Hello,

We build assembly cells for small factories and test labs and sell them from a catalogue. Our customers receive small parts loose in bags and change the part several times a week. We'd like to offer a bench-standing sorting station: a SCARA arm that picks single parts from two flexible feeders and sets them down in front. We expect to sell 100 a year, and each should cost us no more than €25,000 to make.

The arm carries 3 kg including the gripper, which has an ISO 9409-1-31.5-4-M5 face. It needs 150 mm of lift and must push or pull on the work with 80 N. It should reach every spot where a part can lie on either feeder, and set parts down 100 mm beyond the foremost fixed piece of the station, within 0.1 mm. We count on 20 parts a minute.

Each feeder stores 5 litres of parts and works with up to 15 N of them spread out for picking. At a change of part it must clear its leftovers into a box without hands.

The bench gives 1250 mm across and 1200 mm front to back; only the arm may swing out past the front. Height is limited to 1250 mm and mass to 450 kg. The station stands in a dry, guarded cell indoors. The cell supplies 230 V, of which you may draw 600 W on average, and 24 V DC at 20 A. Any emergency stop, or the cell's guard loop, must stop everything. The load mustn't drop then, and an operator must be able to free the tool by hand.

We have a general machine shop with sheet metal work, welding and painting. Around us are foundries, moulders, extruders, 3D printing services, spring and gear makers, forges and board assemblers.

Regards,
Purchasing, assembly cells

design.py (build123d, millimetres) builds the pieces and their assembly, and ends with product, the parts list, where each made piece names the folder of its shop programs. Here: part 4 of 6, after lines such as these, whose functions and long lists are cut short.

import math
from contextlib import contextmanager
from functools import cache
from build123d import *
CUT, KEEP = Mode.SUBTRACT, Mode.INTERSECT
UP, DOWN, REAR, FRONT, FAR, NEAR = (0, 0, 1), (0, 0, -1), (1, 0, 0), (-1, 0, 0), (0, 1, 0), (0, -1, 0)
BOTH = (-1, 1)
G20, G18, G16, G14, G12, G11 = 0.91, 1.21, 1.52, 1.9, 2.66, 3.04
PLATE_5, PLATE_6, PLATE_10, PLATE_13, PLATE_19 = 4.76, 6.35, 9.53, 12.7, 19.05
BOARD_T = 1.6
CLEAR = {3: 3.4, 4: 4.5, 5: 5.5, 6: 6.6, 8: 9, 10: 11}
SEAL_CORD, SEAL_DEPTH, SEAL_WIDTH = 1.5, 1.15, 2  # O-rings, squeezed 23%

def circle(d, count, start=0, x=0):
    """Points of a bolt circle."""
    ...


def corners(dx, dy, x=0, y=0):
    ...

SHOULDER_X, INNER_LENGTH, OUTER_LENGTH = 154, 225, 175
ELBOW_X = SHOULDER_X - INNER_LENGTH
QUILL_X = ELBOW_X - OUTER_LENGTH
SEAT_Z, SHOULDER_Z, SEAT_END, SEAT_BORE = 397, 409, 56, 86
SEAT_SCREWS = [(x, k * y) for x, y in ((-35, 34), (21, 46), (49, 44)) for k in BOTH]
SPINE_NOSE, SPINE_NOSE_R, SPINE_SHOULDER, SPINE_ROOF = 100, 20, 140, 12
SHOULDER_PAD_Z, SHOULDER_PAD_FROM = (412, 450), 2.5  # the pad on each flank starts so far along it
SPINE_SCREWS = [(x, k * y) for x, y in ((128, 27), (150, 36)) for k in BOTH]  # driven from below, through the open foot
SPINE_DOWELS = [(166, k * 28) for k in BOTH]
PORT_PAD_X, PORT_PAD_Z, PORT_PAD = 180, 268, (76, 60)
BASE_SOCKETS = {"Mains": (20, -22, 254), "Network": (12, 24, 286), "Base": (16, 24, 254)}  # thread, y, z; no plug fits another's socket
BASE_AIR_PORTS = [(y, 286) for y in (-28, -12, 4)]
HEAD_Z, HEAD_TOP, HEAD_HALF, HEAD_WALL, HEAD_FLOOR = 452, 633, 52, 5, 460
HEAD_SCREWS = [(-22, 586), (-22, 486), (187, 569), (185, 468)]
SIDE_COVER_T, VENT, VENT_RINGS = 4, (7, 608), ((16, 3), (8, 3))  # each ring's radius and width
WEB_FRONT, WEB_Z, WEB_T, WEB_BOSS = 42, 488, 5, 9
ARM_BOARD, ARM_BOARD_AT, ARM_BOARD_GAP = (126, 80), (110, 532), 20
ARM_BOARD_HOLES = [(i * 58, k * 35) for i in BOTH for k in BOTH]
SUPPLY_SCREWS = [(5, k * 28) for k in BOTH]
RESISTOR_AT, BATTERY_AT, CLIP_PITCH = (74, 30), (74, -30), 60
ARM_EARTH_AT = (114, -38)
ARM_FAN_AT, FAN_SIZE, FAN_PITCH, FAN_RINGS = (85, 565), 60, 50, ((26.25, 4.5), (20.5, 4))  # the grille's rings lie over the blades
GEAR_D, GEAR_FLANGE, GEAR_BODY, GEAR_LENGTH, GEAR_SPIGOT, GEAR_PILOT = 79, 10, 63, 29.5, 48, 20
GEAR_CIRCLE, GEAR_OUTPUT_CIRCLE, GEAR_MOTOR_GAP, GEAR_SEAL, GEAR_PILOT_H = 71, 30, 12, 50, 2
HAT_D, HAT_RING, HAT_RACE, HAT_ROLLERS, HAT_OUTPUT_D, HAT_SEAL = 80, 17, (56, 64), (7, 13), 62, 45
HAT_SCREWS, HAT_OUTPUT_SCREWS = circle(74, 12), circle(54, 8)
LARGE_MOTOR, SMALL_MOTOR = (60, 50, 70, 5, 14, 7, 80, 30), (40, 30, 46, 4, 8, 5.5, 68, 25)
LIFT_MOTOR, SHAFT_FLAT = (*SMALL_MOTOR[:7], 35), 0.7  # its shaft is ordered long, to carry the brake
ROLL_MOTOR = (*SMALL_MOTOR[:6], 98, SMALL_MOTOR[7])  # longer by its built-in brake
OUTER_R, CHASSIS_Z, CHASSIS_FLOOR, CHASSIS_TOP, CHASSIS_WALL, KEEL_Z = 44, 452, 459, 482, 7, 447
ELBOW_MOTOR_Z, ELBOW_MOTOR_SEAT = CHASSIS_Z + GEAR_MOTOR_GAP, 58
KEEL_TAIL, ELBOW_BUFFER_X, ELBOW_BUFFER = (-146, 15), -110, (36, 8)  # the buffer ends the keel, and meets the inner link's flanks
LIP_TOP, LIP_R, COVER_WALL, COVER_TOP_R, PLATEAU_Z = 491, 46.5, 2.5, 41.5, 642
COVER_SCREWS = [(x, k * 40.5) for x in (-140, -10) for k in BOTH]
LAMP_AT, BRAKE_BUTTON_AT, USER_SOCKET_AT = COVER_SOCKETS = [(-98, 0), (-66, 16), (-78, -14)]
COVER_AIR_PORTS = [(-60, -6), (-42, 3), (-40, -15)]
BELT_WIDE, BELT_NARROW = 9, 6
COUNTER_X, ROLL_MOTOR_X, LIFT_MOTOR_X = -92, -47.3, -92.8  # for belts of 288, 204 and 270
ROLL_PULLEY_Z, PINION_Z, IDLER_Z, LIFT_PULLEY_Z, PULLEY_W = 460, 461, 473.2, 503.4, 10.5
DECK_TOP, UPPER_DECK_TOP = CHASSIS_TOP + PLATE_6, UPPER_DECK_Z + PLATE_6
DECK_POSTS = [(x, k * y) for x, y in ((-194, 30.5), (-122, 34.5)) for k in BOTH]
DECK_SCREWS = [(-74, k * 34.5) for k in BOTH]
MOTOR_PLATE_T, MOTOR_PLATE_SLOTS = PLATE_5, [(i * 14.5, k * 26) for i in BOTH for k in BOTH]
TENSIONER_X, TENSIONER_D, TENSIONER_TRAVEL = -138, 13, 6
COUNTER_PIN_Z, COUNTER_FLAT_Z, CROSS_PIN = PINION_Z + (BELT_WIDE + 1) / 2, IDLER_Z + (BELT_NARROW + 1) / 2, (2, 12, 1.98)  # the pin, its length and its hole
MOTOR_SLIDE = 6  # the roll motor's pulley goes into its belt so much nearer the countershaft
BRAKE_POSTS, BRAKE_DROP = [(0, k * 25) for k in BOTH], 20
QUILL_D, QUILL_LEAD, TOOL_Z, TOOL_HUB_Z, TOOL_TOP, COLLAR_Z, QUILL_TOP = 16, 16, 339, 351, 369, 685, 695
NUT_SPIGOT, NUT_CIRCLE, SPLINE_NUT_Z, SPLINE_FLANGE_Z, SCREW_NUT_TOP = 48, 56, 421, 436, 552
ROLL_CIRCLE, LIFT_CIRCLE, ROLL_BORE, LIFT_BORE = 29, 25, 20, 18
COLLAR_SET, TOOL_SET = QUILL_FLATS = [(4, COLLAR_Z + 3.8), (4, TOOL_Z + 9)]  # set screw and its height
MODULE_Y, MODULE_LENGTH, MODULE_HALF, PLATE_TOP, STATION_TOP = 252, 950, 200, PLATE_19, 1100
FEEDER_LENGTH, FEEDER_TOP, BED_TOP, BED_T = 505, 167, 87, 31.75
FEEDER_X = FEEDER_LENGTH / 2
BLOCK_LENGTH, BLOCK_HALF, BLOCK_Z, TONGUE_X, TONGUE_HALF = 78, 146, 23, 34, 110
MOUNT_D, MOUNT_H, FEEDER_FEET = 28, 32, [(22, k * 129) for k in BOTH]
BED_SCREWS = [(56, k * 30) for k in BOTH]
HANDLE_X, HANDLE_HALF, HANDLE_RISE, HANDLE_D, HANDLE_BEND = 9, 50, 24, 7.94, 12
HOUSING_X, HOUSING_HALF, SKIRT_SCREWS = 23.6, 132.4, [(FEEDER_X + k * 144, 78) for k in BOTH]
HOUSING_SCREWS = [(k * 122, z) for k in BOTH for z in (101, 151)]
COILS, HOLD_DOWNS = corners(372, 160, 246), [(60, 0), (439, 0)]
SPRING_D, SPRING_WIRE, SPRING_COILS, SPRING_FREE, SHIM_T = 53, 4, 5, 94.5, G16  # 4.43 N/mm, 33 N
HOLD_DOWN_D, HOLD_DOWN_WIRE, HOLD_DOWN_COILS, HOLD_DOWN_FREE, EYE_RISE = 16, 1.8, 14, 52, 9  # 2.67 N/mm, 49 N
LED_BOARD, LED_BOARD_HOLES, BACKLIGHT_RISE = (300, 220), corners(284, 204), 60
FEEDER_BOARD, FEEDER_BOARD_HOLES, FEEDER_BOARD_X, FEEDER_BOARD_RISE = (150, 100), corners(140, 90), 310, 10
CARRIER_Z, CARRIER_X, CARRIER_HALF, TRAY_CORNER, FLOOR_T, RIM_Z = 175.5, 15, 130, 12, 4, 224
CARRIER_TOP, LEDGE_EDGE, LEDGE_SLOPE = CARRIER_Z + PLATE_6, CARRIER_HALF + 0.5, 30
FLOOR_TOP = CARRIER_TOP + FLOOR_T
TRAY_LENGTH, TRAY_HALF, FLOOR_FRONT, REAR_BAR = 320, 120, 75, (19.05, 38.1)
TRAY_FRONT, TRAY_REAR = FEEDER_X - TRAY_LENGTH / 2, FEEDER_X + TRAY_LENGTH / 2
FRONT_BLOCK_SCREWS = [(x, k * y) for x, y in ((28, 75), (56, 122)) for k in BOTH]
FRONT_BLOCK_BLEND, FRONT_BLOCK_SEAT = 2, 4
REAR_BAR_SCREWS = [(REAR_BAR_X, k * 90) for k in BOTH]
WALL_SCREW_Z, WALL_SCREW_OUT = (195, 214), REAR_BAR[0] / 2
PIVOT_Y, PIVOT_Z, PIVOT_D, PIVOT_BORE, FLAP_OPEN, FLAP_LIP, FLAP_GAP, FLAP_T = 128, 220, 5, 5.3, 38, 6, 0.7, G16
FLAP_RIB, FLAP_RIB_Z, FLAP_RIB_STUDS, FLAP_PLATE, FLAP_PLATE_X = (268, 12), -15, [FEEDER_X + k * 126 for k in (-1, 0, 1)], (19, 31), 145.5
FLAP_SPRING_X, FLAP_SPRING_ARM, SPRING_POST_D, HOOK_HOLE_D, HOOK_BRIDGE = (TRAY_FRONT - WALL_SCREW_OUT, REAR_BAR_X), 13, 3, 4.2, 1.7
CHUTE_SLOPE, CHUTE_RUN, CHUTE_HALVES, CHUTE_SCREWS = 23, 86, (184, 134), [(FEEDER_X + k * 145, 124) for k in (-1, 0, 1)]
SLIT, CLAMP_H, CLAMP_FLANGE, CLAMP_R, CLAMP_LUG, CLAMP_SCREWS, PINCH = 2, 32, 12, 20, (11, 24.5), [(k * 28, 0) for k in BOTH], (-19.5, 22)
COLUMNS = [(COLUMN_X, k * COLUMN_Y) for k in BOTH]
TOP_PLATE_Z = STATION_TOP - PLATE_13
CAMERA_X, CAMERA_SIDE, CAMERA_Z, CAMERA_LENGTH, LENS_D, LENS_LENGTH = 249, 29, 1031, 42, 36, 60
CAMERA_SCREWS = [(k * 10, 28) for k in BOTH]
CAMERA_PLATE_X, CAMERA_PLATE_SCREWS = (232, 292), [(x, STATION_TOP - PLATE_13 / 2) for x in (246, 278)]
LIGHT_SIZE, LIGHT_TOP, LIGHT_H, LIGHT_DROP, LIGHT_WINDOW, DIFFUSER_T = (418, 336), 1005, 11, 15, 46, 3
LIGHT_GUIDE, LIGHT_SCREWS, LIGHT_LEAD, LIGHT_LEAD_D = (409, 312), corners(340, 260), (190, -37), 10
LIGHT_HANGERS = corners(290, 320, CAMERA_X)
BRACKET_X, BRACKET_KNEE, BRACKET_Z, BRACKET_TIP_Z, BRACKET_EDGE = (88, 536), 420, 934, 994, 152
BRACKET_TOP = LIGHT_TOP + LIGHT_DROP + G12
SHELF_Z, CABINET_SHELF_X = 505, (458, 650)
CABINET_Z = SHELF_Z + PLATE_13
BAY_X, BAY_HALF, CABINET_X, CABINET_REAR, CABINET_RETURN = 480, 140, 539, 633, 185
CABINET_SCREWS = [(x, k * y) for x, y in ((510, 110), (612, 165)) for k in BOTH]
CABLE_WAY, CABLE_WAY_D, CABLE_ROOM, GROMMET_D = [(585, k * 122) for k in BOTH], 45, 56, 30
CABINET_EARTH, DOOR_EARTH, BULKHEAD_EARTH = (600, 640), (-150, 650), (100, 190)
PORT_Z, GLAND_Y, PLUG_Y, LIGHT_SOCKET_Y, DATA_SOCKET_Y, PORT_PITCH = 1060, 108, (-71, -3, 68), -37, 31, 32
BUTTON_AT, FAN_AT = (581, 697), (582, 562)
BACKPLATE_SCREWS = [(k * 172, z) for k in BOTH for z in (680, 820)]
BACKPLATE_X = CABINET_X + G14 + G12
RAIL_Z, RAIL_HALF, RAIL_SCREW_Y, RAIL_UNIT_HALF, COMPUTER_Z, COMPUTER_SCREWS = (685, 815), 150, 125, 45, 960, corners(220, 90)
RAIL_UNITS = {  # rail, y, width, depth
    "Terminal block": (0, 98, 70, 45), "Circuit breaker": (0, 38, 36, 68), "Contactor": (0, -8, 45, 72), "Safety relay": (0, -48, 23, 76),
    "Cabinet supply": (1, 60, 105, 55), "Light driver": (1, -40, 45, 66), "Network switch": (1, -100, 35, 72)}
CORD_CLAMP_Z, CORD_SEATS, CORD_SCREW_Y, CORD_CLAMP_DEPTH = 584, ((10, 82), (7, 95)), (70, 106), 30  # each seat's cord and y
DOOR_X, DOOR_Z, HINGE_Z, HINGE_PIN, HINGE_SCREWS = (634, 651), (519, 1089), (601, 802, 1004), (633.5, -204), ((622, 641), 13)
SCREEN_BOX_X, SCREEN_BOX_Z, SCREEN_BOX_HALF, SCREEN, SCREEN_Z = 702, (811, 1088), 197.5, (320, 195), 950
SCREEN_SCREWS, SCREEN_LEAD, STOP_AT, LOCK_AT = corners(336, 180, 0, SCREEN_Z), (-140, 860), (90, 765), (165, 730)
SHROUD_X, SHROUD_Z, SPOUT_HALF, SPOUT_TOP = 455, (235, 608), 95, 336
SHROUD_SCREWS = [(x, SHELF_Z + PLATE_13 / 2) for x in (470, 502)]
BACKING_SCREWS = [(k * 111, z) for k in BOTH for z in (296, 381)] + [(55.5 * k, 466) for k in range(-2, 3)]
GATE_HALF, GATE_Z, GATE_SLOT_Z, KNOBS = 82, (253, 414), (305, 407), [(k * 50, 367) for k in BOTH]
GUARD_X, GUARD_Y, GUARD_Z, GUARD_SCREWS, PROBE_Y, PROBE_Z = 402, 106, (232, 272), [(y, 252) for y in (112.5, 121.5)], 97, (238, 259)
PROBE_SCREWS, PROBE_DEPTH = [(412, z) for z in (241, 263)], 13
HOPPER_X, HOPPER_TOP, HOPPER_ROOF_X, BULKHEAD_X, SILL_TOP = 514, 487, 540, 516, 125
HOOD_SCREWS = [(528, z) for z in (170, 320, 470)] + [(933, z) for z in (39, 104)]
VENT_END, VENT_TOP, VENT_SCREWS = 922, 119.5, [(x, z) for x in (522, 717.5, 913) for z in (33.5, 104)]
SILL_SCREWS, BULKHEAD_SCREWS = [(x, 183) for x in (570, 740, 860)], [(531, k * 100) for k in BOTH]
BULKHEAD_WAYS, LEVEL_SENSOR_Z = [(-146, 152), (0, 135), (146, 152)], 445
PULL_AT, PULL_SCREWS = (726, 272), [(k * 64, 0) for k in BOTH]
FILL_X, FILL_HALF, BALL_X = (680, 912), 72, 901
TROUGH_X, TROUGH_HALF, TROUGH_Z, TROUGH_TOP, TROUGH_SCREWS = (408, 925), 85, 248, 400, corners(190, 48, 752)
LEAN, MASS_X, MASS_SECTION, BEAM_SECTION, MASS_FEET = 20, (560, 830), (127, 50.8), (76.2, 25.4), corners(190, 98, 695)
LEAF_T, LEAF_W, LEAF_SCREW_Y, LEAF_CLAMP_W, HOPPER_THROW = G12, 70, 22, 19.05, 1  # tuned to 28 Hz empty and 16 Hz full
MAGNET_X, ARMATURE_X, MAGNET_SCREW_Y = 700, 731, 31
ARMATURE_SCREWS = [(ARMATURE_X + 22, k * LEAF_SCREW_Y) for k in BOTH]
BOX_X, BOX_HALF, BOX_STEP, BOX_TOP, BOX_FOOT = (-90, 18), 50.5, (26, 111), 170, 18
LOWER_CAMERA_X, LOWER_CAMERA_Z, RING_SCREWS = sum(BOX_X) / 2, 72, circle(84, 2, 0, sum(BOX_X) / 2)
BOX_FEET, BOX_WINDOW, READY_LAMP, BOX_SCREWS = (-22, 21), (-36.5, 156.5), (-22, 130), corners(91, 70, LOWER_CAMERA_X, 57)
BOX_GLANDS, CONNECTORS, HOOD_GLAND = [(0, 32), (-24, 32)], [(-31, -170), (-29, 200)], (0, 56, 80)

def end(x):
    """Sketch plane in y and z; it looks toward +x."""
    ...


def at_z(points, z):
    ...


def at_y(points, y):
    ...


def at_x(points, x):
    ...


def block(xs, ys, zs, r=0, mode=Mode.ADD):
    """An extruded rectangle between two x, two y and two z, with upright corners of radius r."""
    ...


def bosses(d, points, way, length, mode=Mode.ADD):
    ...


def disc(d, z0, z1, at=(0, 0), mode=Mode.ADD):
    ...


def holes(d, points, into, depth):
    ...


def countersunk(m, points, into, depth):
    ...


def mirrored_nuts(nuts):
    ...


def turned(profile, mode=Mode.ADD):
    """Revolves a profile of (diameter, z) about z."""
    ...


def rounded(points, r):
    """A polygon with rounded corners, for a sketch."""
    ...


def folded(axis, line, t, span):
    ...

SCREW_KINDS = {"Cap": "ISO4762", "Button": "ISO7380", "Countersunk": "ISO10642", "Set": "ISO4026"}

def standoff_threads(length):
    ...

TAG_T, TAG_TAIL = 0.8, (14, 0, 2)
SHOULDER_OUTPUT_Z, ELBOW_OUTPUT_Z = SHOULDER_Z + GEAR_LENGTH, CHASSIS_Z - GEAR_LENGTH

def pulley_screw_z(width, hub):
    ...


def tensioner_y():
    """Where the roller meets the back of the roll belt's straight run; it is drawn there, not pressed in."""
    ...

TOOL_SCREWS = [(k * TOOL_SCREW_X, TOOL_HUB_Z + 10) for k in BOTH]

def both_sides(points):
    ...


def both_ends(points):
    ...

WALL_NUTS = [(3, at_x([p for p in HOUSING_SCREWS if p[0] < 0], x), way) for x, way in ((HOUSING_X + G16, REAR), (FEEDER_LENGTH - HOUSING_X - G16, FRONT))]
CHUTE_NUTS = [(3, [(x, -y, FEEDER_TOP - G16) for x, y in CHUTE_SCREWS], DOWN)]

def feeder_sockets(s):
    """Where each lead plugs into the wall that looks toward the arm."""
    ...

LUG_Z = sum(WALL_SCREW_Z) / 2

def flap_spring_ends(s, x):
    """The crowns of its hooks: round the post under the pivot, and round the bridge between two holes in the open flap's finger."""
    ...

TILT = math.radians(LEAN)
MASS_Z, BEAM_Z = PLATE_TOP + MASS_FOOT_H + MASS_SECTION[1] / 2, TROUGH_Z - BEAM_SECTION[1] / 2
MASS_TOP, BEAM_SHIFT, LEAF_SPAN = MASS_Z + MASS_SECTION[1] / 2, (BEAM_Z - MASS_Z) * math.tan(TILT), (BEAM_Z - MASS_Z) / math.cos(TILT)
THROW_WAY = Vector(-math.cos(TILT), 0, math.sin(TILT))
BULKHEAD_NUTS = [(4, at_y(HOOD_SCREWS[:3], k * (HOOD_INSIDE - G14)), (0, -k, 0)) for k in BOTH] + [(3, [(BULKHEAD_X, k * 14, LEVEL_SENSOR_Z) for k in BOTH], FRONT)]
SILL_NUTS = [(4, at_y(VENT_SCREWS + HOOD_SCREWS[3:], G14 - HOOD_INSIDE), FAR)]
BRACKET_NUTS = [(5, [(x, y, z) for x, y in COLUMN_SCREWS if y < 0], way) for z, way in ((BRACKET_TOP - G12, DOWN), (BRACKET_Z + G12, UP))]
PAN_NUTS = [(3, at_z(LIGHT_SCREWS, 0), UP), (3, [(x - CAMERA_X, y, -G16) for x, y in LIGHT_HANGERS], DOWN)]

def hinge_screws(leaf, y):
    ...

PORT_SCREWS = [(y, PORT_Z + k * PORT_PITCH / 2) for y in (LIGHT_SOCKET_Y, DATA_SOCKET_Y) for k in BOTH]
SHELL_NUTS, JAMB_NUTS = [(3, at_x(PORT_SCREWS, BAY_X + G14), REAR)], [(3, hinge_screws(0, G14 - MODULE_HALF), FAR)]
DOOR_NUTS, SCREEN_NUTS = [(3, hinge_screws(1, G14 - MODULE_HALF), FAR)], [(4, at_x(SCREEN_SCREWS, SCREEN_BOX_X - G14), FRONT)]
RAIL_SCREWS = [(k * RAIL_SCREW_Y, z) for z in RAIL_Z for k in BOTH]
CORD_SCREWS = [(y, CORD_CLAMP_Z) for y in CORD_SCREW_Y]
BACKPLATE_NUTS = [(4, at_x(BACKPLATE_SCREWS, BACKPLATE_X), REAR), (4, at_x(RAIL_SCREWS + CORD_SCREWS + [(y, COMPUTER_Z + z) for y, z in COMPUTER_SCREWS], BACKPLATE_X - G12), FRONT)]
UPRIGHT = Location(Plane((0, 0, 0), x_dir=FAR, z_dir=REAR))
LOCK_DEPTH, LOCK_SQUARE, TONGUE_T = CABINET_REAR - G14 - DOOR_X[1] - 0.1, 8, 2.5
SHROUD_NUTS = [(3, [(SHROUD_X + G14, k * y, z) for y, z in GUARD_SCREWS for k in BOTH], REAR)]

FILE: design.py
LOWER_CAMERA_SCREWS = [(LOWER_CAMERA_X + x, LOWER_CAMERA_Z - z) for x, z in CAMERA_SCREWS]


@cache
def make_camera_box_back():
    step_y, step_z = BOX_STEP
    with BuildPart() as back:
        folded("x", [(step_y, 3), (step_y, step_z), (BOX_HALF, step_z), (BOX_HALF, BOX_TOP - G11)], G16, (BOX_X[0] + G16, BOX_X[1] - G16))
        holes(CLEAR[3], at_y(LOWER_CAMERA_SCREWS + BOX_SCREWS, step_y), NEAR, G16)
    return back.part


@cache
def make_camera_box_top():
    with BuildPart() as top:
        block(BOX_X, (-BOX_HALF, BOX_HALF), (BOX_TOP - G11, BOX_TOP), r=3)
        holes(70, [(LOWER_CAMERA_X, 0, BOX_TOP)], DOWN, G11)
        countersunk(3, at_z(RING_SCREWS, BOX_TOP), DOWN, G11)
    return top.part


@cache
def make_ring_light():
    with BuildPart() as ring:
        turned([(LIGHT_WINDOW, -20), (92, -20), (92, 0), (69.5, 0), (69.5, -17), (LIGHT_WINDOW, -17)])
        holes(3, at_z(circle(84, 2), 0), DOWN, 7)
    return ring.part


@cache
def make_ring_diffuser():
    with BuildPart() as ring:
        turned([(LIGHT_WINDOW, -17), (69.5, -17), (69.5, G11), (LIGHT_WINDOW, G11)])
    return ring.part


@cache
def make_ready_lamp():
    """Stalk lamp on an elbow with an M4 stud toward +y."""
    with BuildPart() as lamp:
        bosses(4, [(0, 0, 0)], FAR, 7)
        block((-4, 4), (-9, 0), (-4, 4), r=1)
        disc(4.5, 4, 48, (0, -5))
        disc(9, 48, 75, (0, -5))
    return lamp.part


@cache
def make_connector_base():
    with BuildPart() as base:  # size 24B
        block((-21.5, 21.5), (-70, 70), (0, 4), r=4)
        block((-19, 19), (-60, 60), (4, 28), r=4)
        holes(CLEAR[4], at_z(corners(32, 130), 0), UP, 4)
    return base.part


@cache
def make_connector_hood():
    with BuildPart() as hood:
        with BuildSketch(end(-21.5)):
            add(rounded([(-60, 28), (60, 28), (60, 46), (49, 103), (-49, 103), (-60, 46)], 3))
        extrude(amount=43, dir=REAR)
        fillet(hood.faces().sort_by(Axis.X)[0].edges() + hood.faces().sort_by(Axis.X)[-1].edges(), 2)
        for k in BOTH:
            with BuildSketch(end(k * 21.5)):
                add(rounded([(-38, 66), (38, 66), (42, 70), (38, 96), (-38, 96), (-42, 70)], 2))
            extrude(amount=0.8, dir=(-k, 0, 0), mode=CUT)
            with BuildSketch(end(k * 21.5)):  # pads just above the levers' hooks
                for j in BOTH:
                    add(rounded([(j * 24, 48), (j * 56, 48), (j * 54, 63), (j * 24, 63)], 2))
            extrude(amount=1, dir=(k, 0, 0))
        bosses(28, [HOOD_GLAND], NEAR, 8)  # side entry
        holes(20, [HOOD_GLAND], NEAR, 12)
    return hood.part


@cache
def make_connector_lever():
    """The steel hooks at the +y end."""
    with BuildPart() as lever:
        for x in (-24.5, 21.5):
            with BuildSketch(end(x)):
                with Locations((41, 15), (38, 39)):
                    Circle(8)
                add(rounded([(41, 8), (52, 14), (62, 24), (62, 36), (44, 45), (40, 32), (45, 27), (36, 21)], 1.5))
            extrude(amount=3, dir=REAR)
        for k in BOTH:  # the heads of its pivots and rollers
            bosses(8, [(k * 24.5, 41, 15), (k * 24.5, 38, 39)], (k, 0, 0), 1.5)
        block((-24.5, 24.5), (60, 62), (25, 35))
    return lever.part


@cache
def make_connector_grip():
    with BuildPart() as grip:
        block((-26, 26), (62, 78), (24, 36), r=4)
        block((-21, 21), (62, 72), (29, 36), mode=CUT)
        block((-14, 14), (72, 78), (36, 38), r=2)  # thumb rib
    return grip.part


# ---------------------------------------------------------------- Where each copy stands, in the order of assembly

# The screws of the arm, the feeders and the vibrators go in with threadlocker.

places, bodies, bought = {}, {"frame": []}, {}
order, joins, mounted = [], [], []
open_steps = [order]


def copies(piece, spots, body="frame"):
    """Records copies of a piece on a body, and gives their names."""
    known = places.setdefault(piece, [])
    names = [f"{piece}-{len(known) + k + 1}" for k in range(len(spots))]
    known.extend(spots)
    bodies.setdefault(body, []).extend(names)
    return names


def step(names, way=UP, travel=60, **how):
    open_steps[-1].append({"put": names, **(how or ({"from": list(way), "travel": travel} if open_steps[-1] else {}))})


def put(piece, spots, body="frame", way=UP, travel=60, **how):
    """One step of assembly: a copy, or several that don't touch, come from the given side."""
    names = copies(piece, spots if isinstance(spots, list) else [spots], body)
    step(names, way, travel, **how)
    return names if isinstance(spots, list) else names[0]


@contextmanager
def group(name, way=UP, travel=100, **how):
    """What is put inside is built aside, and then goes in as one."""
    steps = []
    open_steps.append(steps)
    yield
    open_steps.pop()
    open_steps[-1].append({"group": name, "steps": steps})
    open_steps[-1].append({"put": ["@" + name], **(how or ({"from": list(way), "travel": travel} if len(open_steps[-1]) > 1 else {}))})


def facing(frame, points, way):
    """Places with their z along way."""
    return [frame * Location(Plane(p, z_dir=way)) for p in points]


def seen(frame, way):
    return [round(v, 6) for v in Vector(way).transform(Matrix(frame.wrapped.Transformation())) - frame.position]


def spot(frame, point):
    return [round(v, 3) for v in (frame * Pos(point)).position]


def screws(kind, d, length, frame, points, way, body="frame", travel=None, **how):
    """Screws whose heads bear at the points and look along way."""
    piece = f"{kind} screw M{d}x{length}"
    bought[piece] = {"bought": f"{SCREW_KINDS[kind]} M{d}x{length}"}
    return put(piece, facing(frame, points, way), body, seen(frame, way), travel or length + 2, **how)


def standoffs(length, frame, points, way, body="frame"):
    piece = f"Standoff M3x{length}"
    bought[piece] = {"bought": f"hex standoff M3 x {length}, male and female", "material": "brass C360", "finish": "nickel", "threads": standoff_threads(length)}
    return put(piece, facing(frame, points, way), body, seen(frame, way), 8)


def clinch(sheet, nuts, frame, body="frame"):
    """Presses the nuts into the back of a sheet."""
    for m, points, way in nuts:
        joins.extend([nut, sheet, "press"] for nut in put(f"Clinch nut M{m}", facing(frame, points, way), body, seen(frame, way), 4))


def put_clinched(piece, nuts, at, body="frame", way=UP, travel=60):
    """A sheet gets its nuts on the press, and then goes in."""
    with group(f"{piece.lower()} {len(places.get(piece, [])) + 1}", way, travel):
        sheet = put(piece, at, body)
        clinch(sheet, nuts, at, body)
    return sheet


def fit_earth(sheet, frame, point, way, body="frame"):
    """A stud of its own for the earth wire; gives the end of the tag."""
    at, inward = frame * Location(Plane(point, x_dir=UP, z_dir=way)), seen(frame, way)
    joins.append([put("Earth stud", at, body, -Vector(inward), 14), sheet, "press"])
    put("Earth tag", at * Pos(0, 0, G14), body, inward, 12)
    put("Nut M4", at * Pos(0, 0, G14 + TAG_T), body, inward, 12)
    return [(body, Vector(spot(at * Pos(0, 0, G14), TAG_TAIL)))]


def unit(parts, way=UP, travel=60):
    """The parts of one bought unit, each (piece, place, body), go in together."""
    names = [copies(piece, [place], body)[0] for piece, place, body in parts]
    step(names, way, travel)
    return names


SHOULDER, ELBOW, QUILL = Pos(SHOULDER_X, 0, 0), Pos(ELBOW_X, 0, 0), Pos(QUILL_X, 0, 0)
FLIP, ARM_EARTH = Rot(180, 0, 0), SHOULDER * Pos(*ARM_EARTH_AT, HEAD_FLOOR) * Rot(0, 0, 90)


def fit_motor(name, size, at, on, rotor, way, screw_length=10, seal=None):
    if seal:
        put(seal, at * Pos(0, 0, SEAL_DEPTH / 2), on, way, 30)
    unit([(f"{name} case", at, on), (f"{name} rotor", at, rotor)], way, 40)
    screws("Cap", size[3], screw_length, at, at_z(circle(size[2], 4, 45), -size[5]), DOWN, on)


def fit_reducer(joint, motor, at, on, moves, way, hat=False):
    """A cup type is held by its circular spline, a hat type by its flexspline."""
    fixed, output = ("flexspline", "circular spline") if hat else ("circular spline", "flexspline")
    put("Reducer seal", at * Pos(0, 0, SEAL_DEPTH / 2), on, way, 10)
    unit([(f"{joint} {fixed}", at, on), (f"{joint} {output}", at, moves), (f"{joint} wave generator", at, f"{joint.lower()} rotor")], way, 40)
    if hat:
        screws("Cap", 3, 25, at, at_z(HAT_SCREWS, HAT_RING), UP, on)
    else:
        screws("Cap", 4, 16, at, at_z(circle(GEAR_CIRCLE, 6), GEAR_FLANGE), UP, on)
    screws("Cap", 3, 8, at, [(0, 0, motor[7] - GEAR_MOTOR_GAP + 2)], UP, f"{joint.lower()} rotor")


def fit_pulley(piece, at, screw_z, bore, body, way):
    name = put(piece, at, body, way, 30)
    screws("Set", 3, 4, at, [(bore / 2 - SHAFT_FLAT + 4, 0, screw_z)], REAR, body)
    return name


def lay_out_outer_link():
    on = "outer link"
    put("Outer chassis", ELBOW, on)
    at = ELBOW * Pos(ELBOW_BUFFER_X, 0, CHASSIS_Z - ELBOW_BUFFER[1])
    put("Elbow buffer", at, on, DOWN, 10)
    screws("Countersunk", 6, 16, at, [(0, 0, 0)], DOWN, on)
    fit_motor("Servo motor", SMALL_MOTOR, ELBOW * Pos(0, 0, ELBOW_MOTOR_Z) * FLIP, on, "elbow rotor", UP, seal="Motor seal")
    fit_reducer("Elbow", SMALL_MOTOR, ELBOW * Pos(0, 0, CHASSIS_Z) * FLIP, on, "inner link", DOWN)

    unit([("Spline nut housing", QUILL, on), ("Spline nut", QUILL, "spline nut")], DOWN, 25)
    screws("Cap", 4, 12, QUILL, at_z(circle(NUT_CIRCLE, 4), SPLINE_FLANGE_Z + 7), DOWN, on)
    joins.append([put("Nut buffer", QUILL * Pos(0, 0, SPLINE_NUT_Z), "spline nut", DOWN, 10), "Spline nut-1", "glue"])
    put("Pulley flange", QUILL * Pos(0, 0, ROLL_PULLEY_Z), "spline nut", UP, 30)
    put("Roll pulley", QUILL * Pos(0, 0, ROLL_PULLEY_Z + G20), "spline nut", UP, 30)
    low, high = [ELBOW * Pos(COUNTER_X, 0, z) for z in (CHASSIS_FLOOR - 5, CHASSIS_TOP)]
    with group("countershaft", UP, 40):
        shaft = put("Countershaft", ELBOW * Pos(COUNTER_X, 0, 0), "countershaft")
        put("Pinion pulley", ELBOW * Pos(COUNTER_X, 0, PINION_Z + BELT_WIDE + 1) * FLIP, "countershaft", DOWN, 30)
        joins.append([put("Cross pin", facing(ELBOW, [(COUNTER_X - CROSS_PIN[1] / 2, 0, COUNTER_PIN_Z)], REAR)[0], "countershaft", REAR, 18), shaft, "press"])
        fit_pulley("Idler pulley", ELBOW * Pos(COUNTER_X, 0, IDLER_Z), (BELT_NARROW + 1) / 2, 10, "countershaft", UP)
        for at, way in ((low, DOWN), (high, UP)):
            ring, _ = unit([("Bearing inner ring", at, "countershaft"), ("Bearing outer ring", at, on)], way, 10)
            joins.append([ring, shaft, "press"])
    put("Roll belt", ELBOW * Pos(0, 0, PINION_Z + 0.5), on, in_place="wound")
    put("First belt", ELBOW * Pos(0, 0, IDLER_Z + 0.5), on, in_place="wound")  # both belts go over the countershaft while its top is free
    put("Pulley flange", QUILL * Pos(0, 0, ROLL_PULLEY_Z + G20 + PULLEY_W), "spline nut", UP, 30)
    screws("Cap", 4, 20, QUILL, at_z(circle(ROLL_CIRCLE, 4), ROLL_PULLEY_Z + 2 * G20 + PULLEY_W), UP, "spline nut")
    with group("lower deck", UP, 70):
        put("Lower deck", ELBOW, on)
        at = ELBOW * Pos(TENSIONER_X, tensioner_y(), 0)
        put("Belt tensioner", at, on, DOWN, 10)
        screws("Button", 4, 12, at, [(0, 0, DECK_TOP)], UP, on)
    put("Deck post", facing(ELBOW, at_z(DECK_POSTS, DECK_TOP), UP), on, UP, 12)

    plate = ELBOW * Pos(ROLL_MOTOR_X, 0, DECK_TOP)
    with group("roll motor", path=[[-MOTOR_SLIDE, 0, 0], [0, 0, 60]]):
        put("Motor plate", plate, on)
        motor = plate * Pos(0, 0, MOTOR_PLATE_T) * Rot(0, 0, 90) * FLIP
        fit_motor("Roll motor", ROLL_MOTOR, motor, on, "roll rotor", UP)
        fit_pulley("Motor pulley", plate * Pos(0, 0, IDLER_Z - DECK_TOP) * Rot(0, 0, 90), pulley_screw_z(BELT_NARROW + 1, 7), 8, "roll rotor", DOWN)
    screws("Button", 4, 10, plate, at_z(MOTOR_PLATE_SLOTS, MOTOR_PLATE_T), UP, on)
    screws("Cap", 4, 14, ELBOW, at_z(DECK_SCREWS, DECK_TOP), UP, on)

    plate = ELBOW * Pos(LIFT_MOTOR_X, 0, UPPER_DECK_TOP)
    with group("lift drive", UP, 200):
        put("Upper deck", ELBOW, on)
        unit([("Screw nut housing", QUILL, on), ("Screw nut", QUILL, "screw nut"), ("Quill", QUILL, "quill")], UP, 200)
        screws("Cap", 4, 12, QUILL, at_z(circle(NUT_CIRCLE, 4, 30), UPPER_DECK_TOP + 6), UP, on)
        put("Lift pulley", QUILL * Pos(0, 0, LIFT_PULLEY_Z), "screw nut", DOWN, 180)
        screws("Cap", 3, 16, QUILL, at_z(circle(LIFT_CIRCLE, 4), LIFT_PULLEY_Z), DOWN, "screw nut")
        with group("lift motor", UP, 40):
            put("Motor plate", plate, on)
            motor = plate * Pos(0, 0, MOTOR_PLATE_T) * Rot(0, 0, -90) * FLIP
            fit_motor("Lift motor", LIFT_MOTOR, motor, on, "lift rotor", UP)
            fit_pulley("Driver pulley", plate * Pos(0, 0, LIFT_PULLEY_Z + 0.2 - UPPER_DECK_TOP) * Rot(0, 0, -90), pulley_screw_z(BELT_WIDE + 1, 7), 8, "lift rotor", DOWN)
            standoffs(BRAKE_DROP, plate, at_z(BRAKE_POSTS, 0), DOWN, on)
        put("Lift belt", ELBOW * Pos(0, 0, LIFT_PULLEY_Z + 0.7), on, in_place="wound")
        screws("Button", 4, 10, plate, at_z(MOTOR_PLATE_SLOTS, MOTOR_PLATE_T), UP, on)
        brake = plate * Pos(0, 0, -BRAKE_DROP)
        unit([("Brake body", brake, on), ("Brake rotor", brake * Rot(0, 0, -90), "lift rotor")], DOWN, 20)
        screws("Cap", 3, 8, brake, at_z(BRAKE_POSTS, -3), DOWN, on)
    screws("Cap", 4, 50, ELBOW, at_z(DECK_POSTS, UPPER_DECK_TOP), UP, on)
    joins.append([put("Quill bumper", QUILL * Pos(0, 0, SCREW_NUT_TOP), "screw nut", UP, 160), "Screw nut-1", "glue"])
    put("Quill collar", QUILL, "quill", UP, 15)
    joins.append([put("Quill ring", QUILL, "quill", UP, 5), "Quill-1", "clamp"])
    joins.append([put("Tool flange", QUILL, "quill", DOWN, 35), "Quill-1", "clamp"])
    joins.append([put("Tool clamp", QUILL, "quill", NEAR, 20), "Quill-1", "clamp"])
    for m, z in QUILL_FLATS:
        screws("Set", m, 6, QUILL, [(QUILL_D / 2 - SHAFT_FLAT + 6, 0, z)], REAR, "quill")
    screws("Cap", 4, 12, QUILL, at_y(TOOL_SCREWS, -5.5), NEAR, "quill")


def board_place(y):
    """Arm boards stand upright, their parts facing away from the web."""
    return SHOULDER * Location(Plane((ARM_BOARD_AT[0], y, ARM_BOARD_AT[1]), x_dir=(-math.copysign(1, y), 0, 0), z_dir=(0, y, 0)))


def fit_base_ports(half):
    for name, (_, y, z) in BASE_SOCKETS.items():
        put(f"{name} {half}", facing(SHOULDER, [(PORT_PAD_X, y, z)], REAR), way=REAR, travel=20)

def lay_out_arm():
    base = put("Arm base", SHOULDER)
    for k in BOTH:
        at = SHOULDER * Pos(0, 0, sum(SHOULDER_PAD_Z) / 2) * Rot(90 - 90 * k, 0, 0)
        joins.append([put("Shoulder buffer", at, way=(0, k, 0), travel=45), base, "glue"])
    with group("shoulder drive", UP, 130):
        put("Shoulder plate", SHOULDER)
        fit_motor("Shoulder motor", LARGE_MOTOR, SHOULDER * Pos(0, 0, SEAT_Z), "frame", "shoulder rotor", DOWN, 16, "Reducer seal")
        fit_reducer("Shoulder", LARGE_MOTOR, SHOULDER * Pos(0, 0, SHOULDER_Z), "frame", "inner link", UP, hat=True)
    screws("Cap", 4, 14, SHOULDER, at_z(SEAT_SCREWS, SHOULDER_Z - 4.5), UP)
    put("Shoulder seal", SHOULDER * Pos(0, 0, SHOULDER_OUTPUT_Z - SEAL_DEPTH / 2), "inner link", UP, 10)
    with group("inner link", UP, 50):
        put("Inner link", SHOULDER, "inner link")
        put("Output seal", ELBOW * Pos(0, 0, ELBOW_OUTPUT_Z - GEAR_PILOT_H - SEAL_DEPTH / 2), "inner link", UP, 35)
    screws("Cap", 4, 14, SHOULDER, at_z(HAT_OUTPUT_SCREWS, SHOULDER_OUTPUT_Z + 6), UP, "inner link")
    with group("outer link", UP, 130):
        lay_out_outer_link()
    screws("Cap", 5, 12, ELBOW, at_z(circle(GEAR_OUTPUT_CIRCLE, 6), ELBOW_OUTPUT_Z - 5.5), DOWN, "inner link")

    joins.extend([pin, base, "press"] for pin in put("Dowel", facing(SHOULDER, at_z(SPINE_DOWELS, HEAD_Z - 7), UP), travel=12))
    with group("overhang", UP, 30):
        put("Overhang", SHOULDER)
        put("Arm supply", SHOULDER * Pos(0, 0, HEAD_FLOOR), way=FAR, travel=110)
        screws("Countersunk", 4, 12, SHOULDER, at_z(SUPPLY_SCREWS, HEAD_Z), DOWN)
        for piece, (x, y) in (("Brake resistor", RESISTOR_AT), ("Encoder battery", BATTERY_AT)):
            put(piece, SHOULDER * Pos(x, y, HEAD_FLOOR), way=(0, math.copysign(1, y), 0), travel=50)
            screws("Cap", 3, 8, SHOULDER, [(x + k * CLIP_PITCH / 2, y, HEAD_FLOOR + 2) for k in BOTH], UP)
        put("Earth tag", ARM_EARTH, way=NEAR, travel=30)
        screws("Cap", 4, 8, ARM_EARTH, [(0, 0, TAG_T)], UP)
    screws("Cap", 6, 20, SHOULDER, at_z(SPINE_SCREWS, HEAD_Z - SPINE_ROOF), DOWN)
    spots = at_z(ARM_BOARD_HOLES, BOARD_T)
    power, drive, processor = board_place(WEB_BOSS), board_place(-WEB_BOSS), board_place(-WEB_BOSS - BOARD_T - ARM_BOARD_GAP)
    put("Power board", power, way=FAR)
    screws("Cap", 3, 8, power, spots, UP)
    put("Drive board", drive, way=NEAR)
    standoffs(ARM_BOARD_GAP, drive, spots, UP)
    put("Processor board", processor, way=NEAR)
    screws("Cap", 3, 8, processor, spots, UP)
    fit_base_ports("socket")
    put("Air fitting", facing(SHOULDER, at_x(BASE_AIR_PORTS, PORT_PAD_X), REAR), way=REAR, travel=20)

    on, face = "outer link", HEAD_HALF + SIDE_COVER_T
    with group("cover", UP, 230):
        put("Outer cover", ELBOW, on)
        lamp = ELBOW * Pos(*LAMP_AT, PLATEAU_Z)
        unit([("Lamp base", lamp, on), ("Lamp lens", lamp * Pos(0, 0, 5), on)], UP, 20)
        put("Brake button", ELBOW * Pos(*BRAKE_BUTTON_AT, PLATEAU_Z), on, UP, 20)
        put("User socket", ELBOW * Pos(*USER_SOCKET_AT, PLATEAU_Z), on, UP, 20)
        put("Air fitting", facing(ELBOW, at_z(COVER_AIR_PORTS, PLATEAU_Z), UP), on, UP, 20)
        for d, spots in ((12, COVER_SOCKETS), (10, COVER_AIR_PORTS)):
            put(f"Panel nut M{d}", facing(ELBOW, at_z(spots, PLATEAU_Z - 9), UP), on, DOWN, 160)
        unit([("Elbow fitting", ELBOW * Pos(0, 0, PLATEAU_Z), on), ("Conduit", SHOULDER, "conduit"), ("Shoulder fitting", SHOULDER * Pos(0, 0, HEAD_TOP), "frame")], UP, 20)
        put("Conduit nut", ELBOW * Pos(0, 0, PLATEAU_Z - 9), on, DOWN, 160)
    screws("Cap", 3, 12, ELBOW, at_z(COVER_SCREWS, LIP_TOP - 2.5), UP, on)
    put("Side cover near", SHOULDER, way=NEAR, travel=20)
    with group("fan cover", FAR, 20):
        put("Side cover far", SHOULDER)
        put("Arm fan", facing(SHOULDER, at_y([ARM_FAN_AT], HEAD_HALF), NEAR), way=NEAR, travel=10)
        screws("Countersunk", 3, 12, SHOULDER, at_y(corners(FAN_PITCH, FAN_PITCH, *ARM_FAN_AT), face), FAR)
    for k in BOTH:
        screws("Countersunk", 3, 10, SHOULDER, [(x, k * (face - 0.6 * (z < 470)), z) for x, z in HEAD_SCREWS], (0, k, 0))


SIDES = {-1: "near", 1: "far"}
kept = {-1: {}, 1: {}}  # the copies of each module that joints, stops and drives name


def module(s):
    return Pos(0, s * MODULE_Y, 0)


def turned_round(m, x=FEEDER_X):
    return m * Pos(2 * x, 0, 0) * Rot(0, 0, 180)


def lay_out_flap(s):
    body, out = f"flap {SIDES[s]}", (0, s, 0)
    at = module(s) * Pos(0, s * PIVOT_Y, PIVOT_Z) * Rot(s * FLAP_OPEN, 0, 0)
    way = Vector(seen(at, out))
    face = lambda x, rise, turn=1: at * Location(Plane((x, s * (TRAY_HALF - PIVOT_Y + rise), FLAP_RIB_Z), x_dir=(turn, 0, 0), z_dir=out))
    with group(body):
        flap = put(f"Flap {SIDES[s]}", at, body)
        joins.extend([plate, flap, "weld"] for plate in put("Flap plate", [face(FEEDER_X + k * FLAP_PLATE_X, FLAP_T, k) for k in BOTH], body, way, 10))  # TIG
        joins.extend([stud, flap, "press"] for stud in put("Flap stud", [face(x, 0) for x in FLAP_RIB_STUDS], body, -way, 10))
        put("Flap rib", face(FEEDER_X, FLAP_T), body, way, 10)
        put("Nut M3", [face(x, FLAP_T + G14) for x in FLAP_RIB_STUDS], body, way, 8)
    return flap


def lay_out_feeder(s):
    m, name, key = module(s), SIDES[s], kept[s]
    ends, tray = [m, turned_round(m)], f"tray {name}"
    put("Feeder bed", m)
    for at in ends:
        with group(f"feeder end {len(places.get('Feeder block', []))}", DOWN, 70):
            put("Feeder block", at)
            put("Rubber mount", facing(at, at_z(FEEDER_FEET, PLATE_TOP + MOUNT_H), DOWN), way=DOWN, travel=40)
            put("Feeder handle", at * Pos(HANDLE_X, 0, BED_TOP), travel=10)
            screws("Cap", 4, 40, at, [(HANDLE_X, k * HANDLE_HALF, BLOCK_Z + 30) for k in BOTH], DOWN)
    screws("Cap", 8, 35, m, at_z(both_ends(BED_SCREWS), BED_TOP - 12), UP)
    spots = facing(m, at_z(COILS, BED_TOP), UP)
    key["coils"] = [unit([("Coil magnet", at, "frame"), ("Coil mover", at, tray)], UP, 20) for at in spots]
    put("Spring shim", spots, travel=100)
    key["springs"] = put("Tray spring", facing(m, at_z(COILS, BED_TOP + SHIM_T), UP), travel=100)
    put("Spring eye", facing(m, at_z(HOLD_DOWNS, BED_TOP), UP), travel=10)
    key["hold-downs"] = put("Hold-down spring", facing(m, at_z(HOLD_DOWNS, BED_TOP + EYE_RISE), UP), travel=20)
    for piece, x, rise, fixings in (("Feeder board", FEEDER_BOARD_X, FEEDER_BOARD_RISE, FEEDER_BOARD_HOLES), ("LED board", FEEDER_X, BACKLIGHT_RISE, LED_BOARD_HOLES)):
        at = m * Pos(x, 0, BED_TOP + rise)
        standoffs(rise, at, at_z(fixings, -rise), UP)
        put(piece, at, travel=100)
        screws("Cap", 3, 8, at, at_z(fixings, BOARD_T), UP)
    outer, inward = ends[s > 0], (0, -s, 0)
    put_clinched("Feeder wall", WALL_NUTS + CHUTE_NUTS, outer, way=(0, s, 0), travel=30)
    with group(f"socket wall {name}", inward, 30):
        clinch(put(f"Socket wall {name}", m), WALL_NUTS if s > 0 else mirrored_nuts(WALL_NUTS), m)
        for lead, point in feeder_sockets(s).items():
            fit_with_nut(f"Feeder {lead} socket", "Panel nut M12", m, point, inward, t=G16)
    for at in ends:
        screws("Button", 4, 8, at, at_y(SKIRT_SCREWS, -HOUSING_HALF), NEAR)
    put("Chute", outer * Pos(FEEDER_X, -HOUSING_HALF - 3, FEEDER_TOP) * Rot(CHUTE_SLOPE, 0, 0))
    screws("Button", 3, 6, outer, [(x, -y, FEEDER_TOP + G18) for x, y in CHUTE_SCREWS], UP)

    with group(f"carrier {name}"):
        put("Tray carrier", m, tray)
        put("Spring eye", facing(m, at_z(HOLD_DOWNS, CARRIER_Z), DOWN), tray, DOWN, 10)
    screws("Countersunk", 5, 12, m, at_z(COILS, CARRIER_TOP), UP, tray)
    for piece, at in zip(("Feeder front", "Feeder back"), ends):  # the hold-down springs are hooked up through the open ends first
        put(piece, at, way=inward, travel=270)
        screws("Button", 3, 6, at, at_x(HOUSING_SCREWS, HOUSING_X - G16), FRONT)
    key["floor"] = put("Tray floor", m, tray)
    put("Tray front", m, tray)
    put("Tray rear", m, tray)
    screws("Cap", 4, 45, m, at_z(FRONT_BLOCK_SCREWS, RIM_Z - FRONT_BLOCK_SEAT), UP, tray)
    screws("Cap", 4, 40, m, at_z(REAR_BAR_SCREWS, FLOOR_TOP + REAR_BAR[1] - 8), UP, tray)
    put("Tray wall", outer * Pos(FEEDER_X, TRAY_HALF, 0), tray, (0, -s, 0), 20)
    put("Flap lug", [outer * Pos(FEEDER_X + k * TRAY_LENGTH / 2, -TRAY_HALF, LUG_Z) * Rot(0, 90 - 90 * k, 0) for k in BOTH], tray, UP, 50)
    for k in BOTH:
        low, high = ([(x, k * (TRAY_HALF + G14), z) for x in FLAP_SPRING_X] for z in WALL_SCREW_Z)
        screws("Button", 4, 8, m, high + low * (k != s), (0, k, 0), tray)
        if k == s:
            put("Spring post", facing(m, low, (0, s, 0)), tray, (0, s, 0), 12)
    key["flap"] = lay_out_flap(s)
    for x, way in ((TRAY_FRONT, REAR), (TRAY_REAR, FRONT)):
        at = m * Location(Plane((x, s * PIVOT_Y, PIVOT_Z), x_dir=UP, z_dir=way))
        put("Flap pivot", at, tray, way, 10)
        put("Jam nut M4", at * Pos(0, 0, -G14) * FLIP, tray, -Vector(way), 4)
    hooks = [flap_spring_ends(s, x) for x in FLAP_SPRING_X]
    key["flap springs"] = put("Flap spring", [m * Location(Plane(post, x_dir=(-s, 0, 0), z_dir=finger - post)) for post, finger in hooks], tray, (0, s, 0), 30)


def lay_out_hopper(s):
    m, name, key = module(s), SIDES[s], kept[s]
    trough = f"trough {name}"
    put("Vibrator foot", facing(m, at_z(MASS_FEET, PLATE_TOP), UP), travel=20)
    with group(f"vibrator {name}", UP, 60):
        put("Vibrator mass", m)
        key["magnet"] = unit([("Magnet coil", m, "frame"), ("Magnet armature", m, trough)])
        screws("Cap", 6, 16, m, [(MAGNET_X, k * MAGNET_SCREW_Y, MASS_TOP + 6) for k in BOTH], UP)
        put("Vibrator beam", m, trough)
        screws("Cap", 6, 25, m, at_z(ARMATURE_SCREWS, TROUGH_Z - 7), UP, trough)
        key["leaves"] = []
        for x, out in zip(MASS_X, (THROW_WAY, -THROW_WAY)):
            at = m * Location(Plane((x, 0, MASS_Z), x_dir=(math.sin(TILT), 0, math.cos(TILT)), z_dir=out))
            key["leaves"].append((put("Vibrator leaf", at, way=out, travel=20), at))
            for along, body in ((0, "frame"), (LEAF_SPAN, trough)):
                put("Leaf clamp", at * Pos(along, 0, LEAF_T), body, out, 20)
                screws("Cap", 6, 20, at, [(along, k * LEAF_SCREW_Y, LEAF_T + PLATE_6) for k in BOTH], UP, body)
    screws("Cap", 6, 80, m, at_z(MASS_FEET, MASS_TOP - 20), UP)
    with group(f"bulkhead {name}", UP, 250):
        bulkhead = put("Hopper bulkhead", m)
        clinch(bulkhead, BULKHEAD_NUTS, m)
        key["hopper earth"] = fit_earth(bulkhead, m, (BULKHEAD_X, *BULKHEAD_EARTH), REAR)
        put("Grommet", facing(m, at_x(BULKHEAD_WAYS, BULKHEAD_X), REAR), way=FRONT, travel=10)
        put("Level sensor", m * Pos(BULKHEAD_X + G14, 0, LEVEL_SENSOR_Z), way=REAR, travel=10)
        screws("Cap", 3, 25, m, [(BULKHEAD_X + G14 + 20, k * 14, LEVEL_SENSOR_Z) for k in BOTH], REAR)
    screws("Button", 5, 10, m, at_z(BULKHEAD_SCREWS, PLATE_TOP + G14), UP)
    with group(trough, path=[[0, 0, 3], [200, 0, 0], [0, 0, 100]]):
        key["trough"] = put("Trough", m, trough)
        joins.append([put("Trough baffle", m, trough, UP, 90), key["trough"], "weld"])  # TIG
    screws("Button", 5, 10, m, at_z(TROUGH_SCREWS, TROUGH_Z + G16), UP, trough)
    for k, nuts in zip(BOTH, (SILL_NUTS, mirrored_nuts(SILL_NUTS))):
        put_clinched(f"Sill {SIDES[k]}", nuts, m, way=(0, k, 0), travel=40)
    screws("Button", 5, 10, m, at_z(both_sides(SILL_SCREWS), PLATE_TOP + G14), UP)
    with group(f"hood {name}", REAR, 460):
        back = put("Hopper back", m)
        for turn in (0, 180):
            joins.append([put("Fill skirt", m * Pos(sum(FILL_X) / 2, 0, 0) * Rot(0, 0, turn), way=DOWN, travel=100), back, "weld"])  # TIG stitches
        for k in BOTH:
            joins.append([put("Hopper side", m * Pos(0, k * (MODULE_HALF - G14 / 2) - G14 / 2, 0), way=(0, k, 0), travel=20), back, "weld"])  # TIG, ground flush
        for k in BOTH:
            at = m * Pos(PULL_AT[0], k * MODULE_HALF, PULL_AT[1]) * Rot(0, 0, 90 + 90 * k)
            put("Flush pull", at, way=(0, k, 0), travel=30)
            screws("Button", 3, 6, at, at_y(PULL_SCREWS, G14), FAR)
    for k in BOTH:
        put("Vent strip", m * Pos(0, k * (MODULE_HALF - G14 / 2) - G14 / 2, 0), way=(0, k, 0), travel=20)
        screws("Button", 4, 6, m, at_y(HOOD_SCREWS + VENT_SCREWS, k * MODULE_HALF), (0, k, 0))
    with group(f"lid {name}", UP, 20):
        joins.append([put("Hopper lid", m), back, "rests"])
        put("Ball knob", m * Pos(BALL_X, 0, HOPPER_TOP + G18), travel=10)
        screws("Button", 6, 10, m, [(BALL_X, 0, HOPPER_TOP)], DOWN)


def clamp_places(m, z, flange_up, alike=False):
    """A clamp on each column, its lug outward; or both turned alike, so that both pinch screws look forward."""
    return [m * Pos(x, y, z) * Rot(0, 0, 180 * (y > 0 and not alike)) * Rot(0, 180 * flange_up, 0) for x, y in COLUMNS]


def fit_clamps(spots, body, way):
    names = put("Column clamp", spots, body, way, 20)
    for at in spots:
        screws("Cap", 5, 20, at, at_z(CLAMP_SCREWS, CLAMP_FLANGE), UP, body)
        screws("Cap", 4, 20, at, [(CLAMP_LUG[0], *PINCH)], REAR, body)
    return names


def fit_with_nut(piece, nut, frame, point, way, body="frame", t=G14, **how):
    """A threaded barrel through sheet, with its locknut behind."""
    at = facing(frame, [point], way)[0]
    put(piece, at, body, way, 45)
    put(nut, at * Pos(0, 0, -t - 5), body, -Vector(way), 40, **how)


def lay_out_cabinet(s):
    m, name, key = module(s), SIDES[s], kept[s]
    shell = put("Cabinet shell", m)
    clinch(shell, SHELL_NUTS, m)
    key["cabinet earth"] = fit_earth(shell, m, at_y([CABINET_EARTH], MODULE_HALF)[0], NEAR)
    joins.append([put("Cabinet floor", m * Pos(0, 0, CABINET_Z), way=DOWN, travel=25), shell, "weld"])  # TIG stitches
    joins.append([put("Cabinet roof", m * Pos(0, 0, TOP_PLATE_Z) * FLIP, travel=25), shell, "weld"])  # TIG, all round
    joins.append([put_clinched("Hinge jamb", JAMB_NUTS, m, way=NEAR, travel=20), shell, "weld"])
    joins.append([put("Lock jamb", m, way=FAR, travel=20), shell, "weld"])
    put("Large grommet", facing(m, at_z(CABLE_WAY, CABINET_Z), UP), way=DOWN, travel=10)
    for k in BOTH:
        fit_with_nut("Gland", "Gland nut", m, (BAY_X, k * GLAND_Y, PORT_Z), FRONT, path=[[40, 0, 0], [0, 0, -20], [130, 0, 0]])
    joins.extend([plug, shell, "snap"] for plug in put("Blanking plug", facing(m, [(BAY_X, y, PORT_Z) for y in PLUG_Y], FRONT), way=FRONT, travel=10))
    for piece, y in (("Light socket", LIGHT_SOCKET_Y), ("Data socket", DATA_SOCKET_Y)):
        put(piece, m * Pos(BAY_X, y, PORT_Z), way=FRONT, travel=20)
    screws("Button", 3, 8, m, at_x(PORT_SCREWS, BAY_X - 3), FRONT)
    put("Cabinet fan", facing(m, at_y([FAN_AT], G14 - MODULE_HALF), FAR), path=[[0, 30, 0], [0, 0, 20], [100, 0, 0]])
    screws("Button", 3, 12, m, at_y(corners(FAN_PITCH, FAN_PITCH, *FAN_AT), -MODULE_HALF), NEAR)
    with group(f"backplate {name}", REAR, 110):
        clinch(put("Backplate", m), BACKPLATE_NUTS, m)
        rails = put("Rail", [m * Pos(BACKPLATE_X, 0, z) for z in RAIL_Z], way=REAR, travel=10)
        screws("Button", 4, 6, m, at_x(RAIL_SCREWS, BACKPLATE_X + 1), REAR)
        for piece, (rail, y, _, _) in RAIL_UNITS.items():
            joins.append([put(piece, m * Pos(BACKPLATE_X, y, RAIL_Z[rail]), way=REAR, travel=10), rails[rail], "snap"])
        put("Cord clamp", m * Pos(BACKPLATE_X, 0, 0), way=REAR, travel=10)
        screws("Cap", 4, 30, m, at_x(CORD_SCREWS, BACKPLATE_X + CORD_CLAMP_DEPTH - 5.5), REAR)
        put("Computer", m * Pos(BACKPLATE_X, 0, COMPUTER_Z), way=REAR, travel=10)
        screws("Button", 4, 8, m, [(BACKPLATE_X + 2, y, COMPUTER_Z + z) for y, z in COMPUTER_SCREWS], REAR)
    screws("Button", 4, 8, m, at_x(BACKPLATE_SCREWS, CABINET_X), FRONT)
    at = facing(m, at_y([BUTTON_AT], -MODULE_HALF), NEAR)[0]
    unit([("Power button", at, "frame"), ("Power button ring", at, "frame")], NEAR, 35)
    put("Barrel nut", at * Pos(0, 0, -G14 - 5), way=FAR, travel=26)


def lay_out_door(s):
    m, name, key = module(s), SIDES[s], kept[s]
    door = f"door {name}"
    with group(door, path=[[0, -11, 0], [60, 0, 0]]):
        leaf = put("Door", m, door)
        clinch(leaf, DOOR_NUTS, m, door)
        key["door earth"] = fit_earth(leaf, m, (DOOR_X[1], *DOOR_EARTH), FRONT, door)
        joins.append([put_clinched("Screen box", SCREEN_NUTS, m, door, REAR, 10), leaf, "weld"])  # TIG stitches
        joins.append([put("Door seal", m, door, FRONT, 20), leaf, "glue"])
        put("Grommet", facing(m, at_x([SCREEN_LEAD], DOOR_X[1] - G14), REAR), door, FRONT, 20)
        put("Touch screen", m * Pos(SCREEN_BOX_X, 0, SCREEN_Z), door, REAR, 40)
        screws("Button", 4, 10, m, at_x(SCREEN_SCREWS, SCREEN_BOX_X + 5), REAR, door)
        fit_with_nut("Stop button", "Stop nut", m, (DOOR_X[1], *STOP_AT), REAR, door)
        at, lock = m * Pos(DOOR_X[1], *LOCK_AT) * UPRIGHT, f"lock {name}"
        key["lock"] = unit([("Lock body", at, door), ("Lock spindle", at, lock)], REAR, 25)
        put("Barrel nut", at * Pos(0, 0, -G14 - 5), door, FRONT, 20)
        put("Lock tongue", at, lock, FRONT, 10)
        screws("Button", 5, 10, at, [(0, 0, LOCK_DEPTH - TONGUE_T)], DOWN, lock)
    for at in (m * Pos(*HINGE_PIN, z) for z in HINGE_Z):
        unit([("Hinge fixed", at, "frame"), ("Hinge moving", at, door)], NEAR, 10)
    for k, body in enumerate(("frame", door)):
        screws("Button", 3, 6, m, hinge_screws(k, -MODULE_HALF - 1.5), NEAR, body)


def lay_out_tower(s):
    m, name, key = module(s), SIDES[s], kept[s]
    light = f"light {name}"
    with group(f"shelf {name}", UP, 640):
        put("Cabinet shelf", m)
        clamps = fit_clamps(clamp_places(m, SHELF_Z, True, alike=True), "frame", DOWN)
    joins.extend([a, b, "clamp"] for a, b in zip(clamps, key["columns"]))
    with group(f"cabinet {name}", path=[[0, 0, 3], [200, 0, 0]]):
        lay_out_cabinet(s)
    screws("Cap", 5, 12, m, at_z(CABINET_SCREWS, CABINET_Z + G11), UP, path=[[0, 0, 32], [140, 0, 0]])  # under the backplate, over the floor's flange

    with group(f"shroud {name}", FRONT, 480):
        key["shroud"] = put(f"Shroud {name}", m)
        clinch(key["shroud"], SHROUD_NUTS, m)
        put("Gate backing", m, way=REAR, travel=10)
        key["gate stop"] = screws("Button", 3, 6, m, at_x(BACKING_SCREWS, SHROUD_X), FRONT)[6]
        for k in BOTH:
            with group(f"guard {name} {SIDES[k]}", FRONT, 10):
                put(f"Guard {SIDES[k]}", m)
                put("Spout probe", m * Pos(GUARD_X + G16, k * PROBE_Y, 0), way=REAR, travel=12)
                screws("Button", 3, 8, m, at_y(PROBE_SCREWS, k * GUARD_Y), (0, k, 0))
        screws("Button", 3, 6, m, [(SHROUD_X - G16, k * y, z) for y, z in GUARD_SCREWS for k in BOTH], FRONT)
    for k in BOTH:
        screws("Button", 4, 8, m, at_y(SHROUD_SCREWS, k * (MODULE_HALF + G14)), (0, k, 0))
    key["gate"] = put("Gate", m, f"gate {name}", FRONT, 30)
    key["knobs"] = put("Star knob", facing(m, at_x(KNOBS, SHROUD_X - G16), FRONT), way=FRONT, travel=15)

    with group(light, UP, 220):
        at = m * Pos(CAMERA_X, 0, LIGHT_TOP)
        frame = put("Light pan", at, light)
        clinch(frame, PAN_NUTS, at, light)
        put("Small grommet", at * Pos(*LIGHT_LEAD, 0) * FLIP, light, UP, 10)
        joins.extend([strip_, frame, "glue"] for strip_ in put("Light strip", [at, at * Rot(0, 0, 180)], light, DOWN, 15))
        put("Light guide", at * Pos(0, 0, -G16 - PLATE_6), light, DOWN, 15)
        under = -G16 - PLATE_6 - DIFFUSER_T
        put("Diffuser", at * Pos(0, 0, under), light, DOWN, 15)
        screws("Button", 3, 12, at, at_z(LIGHT_SCREWS, under), DOWN, light)
        standoffs(LIGHT_DROP, m, at_z(LIGHT_HANGERS, LIGHT_TOP), UP, light)
        key["bracket"], _ = [put_clinched(f"Light bracket {SIDES[k]}", nuts, m, light, (0, k, 0)) for k, nuts in zip(BOTH, (BRACKET_NUTS, mirrored_nuts(BRACKET_NUTS)))]
        screws("Button", 3, 8, m, at_z(LIGHT_HANGERS, BRACKET_TOP), UP, light)
        key["sliders"] = fit_clamps(clamp_places(m, BRACKET_TOP, False), light, UP)
        fit_clamps(clamp_places(m, BRACKET_Z, True), light, DOWN)
    with group(f"top {name}", UP, 150):
        put("Top plate", m)
        key["top clamps"] = fit_clamps(clamp_places(m, TOP_PLATE_Z, True), "frame", DOWN)
        put("Camera plate", m, way=NEAR, travel=10)
        screws("Cap", 4, 14, m, at_y(CAMERA_PLATE_SCREWS, 4 - CAMERA_SIDE / 2 - PLATE_10), NEAR)
        at = m * Pos(CAMERA_X, 0, CAMERA_Z)
        camera = put("Camera", at, way=DOWN)
        screws("Cap", 3, 14, at, at_y(CAMERA_SCREWS, -CAMERA_SIDE / 2 - PLATE_10), NEAR)
        put("Lens", at, way=DOWN, travel=10)
        joins.append([put("Camera plug", at, travel=45), camera, "snap"])
    joins.extend([a, b, "clamp"] for a, b in zip(key["top clamps"], key["columns"]))
    screws("Countersunk", 10, 30, m, at_z(COLUMNS, STATION_TOP), UP)
    screws("Cap", 5, 12, m, at_z(CABINET_SCREWS[:2], TOP_PLATE_Z - G11), DOWN, path=[[0, 0, -32], [140, 0, 0]])
    lay_out_door(s)
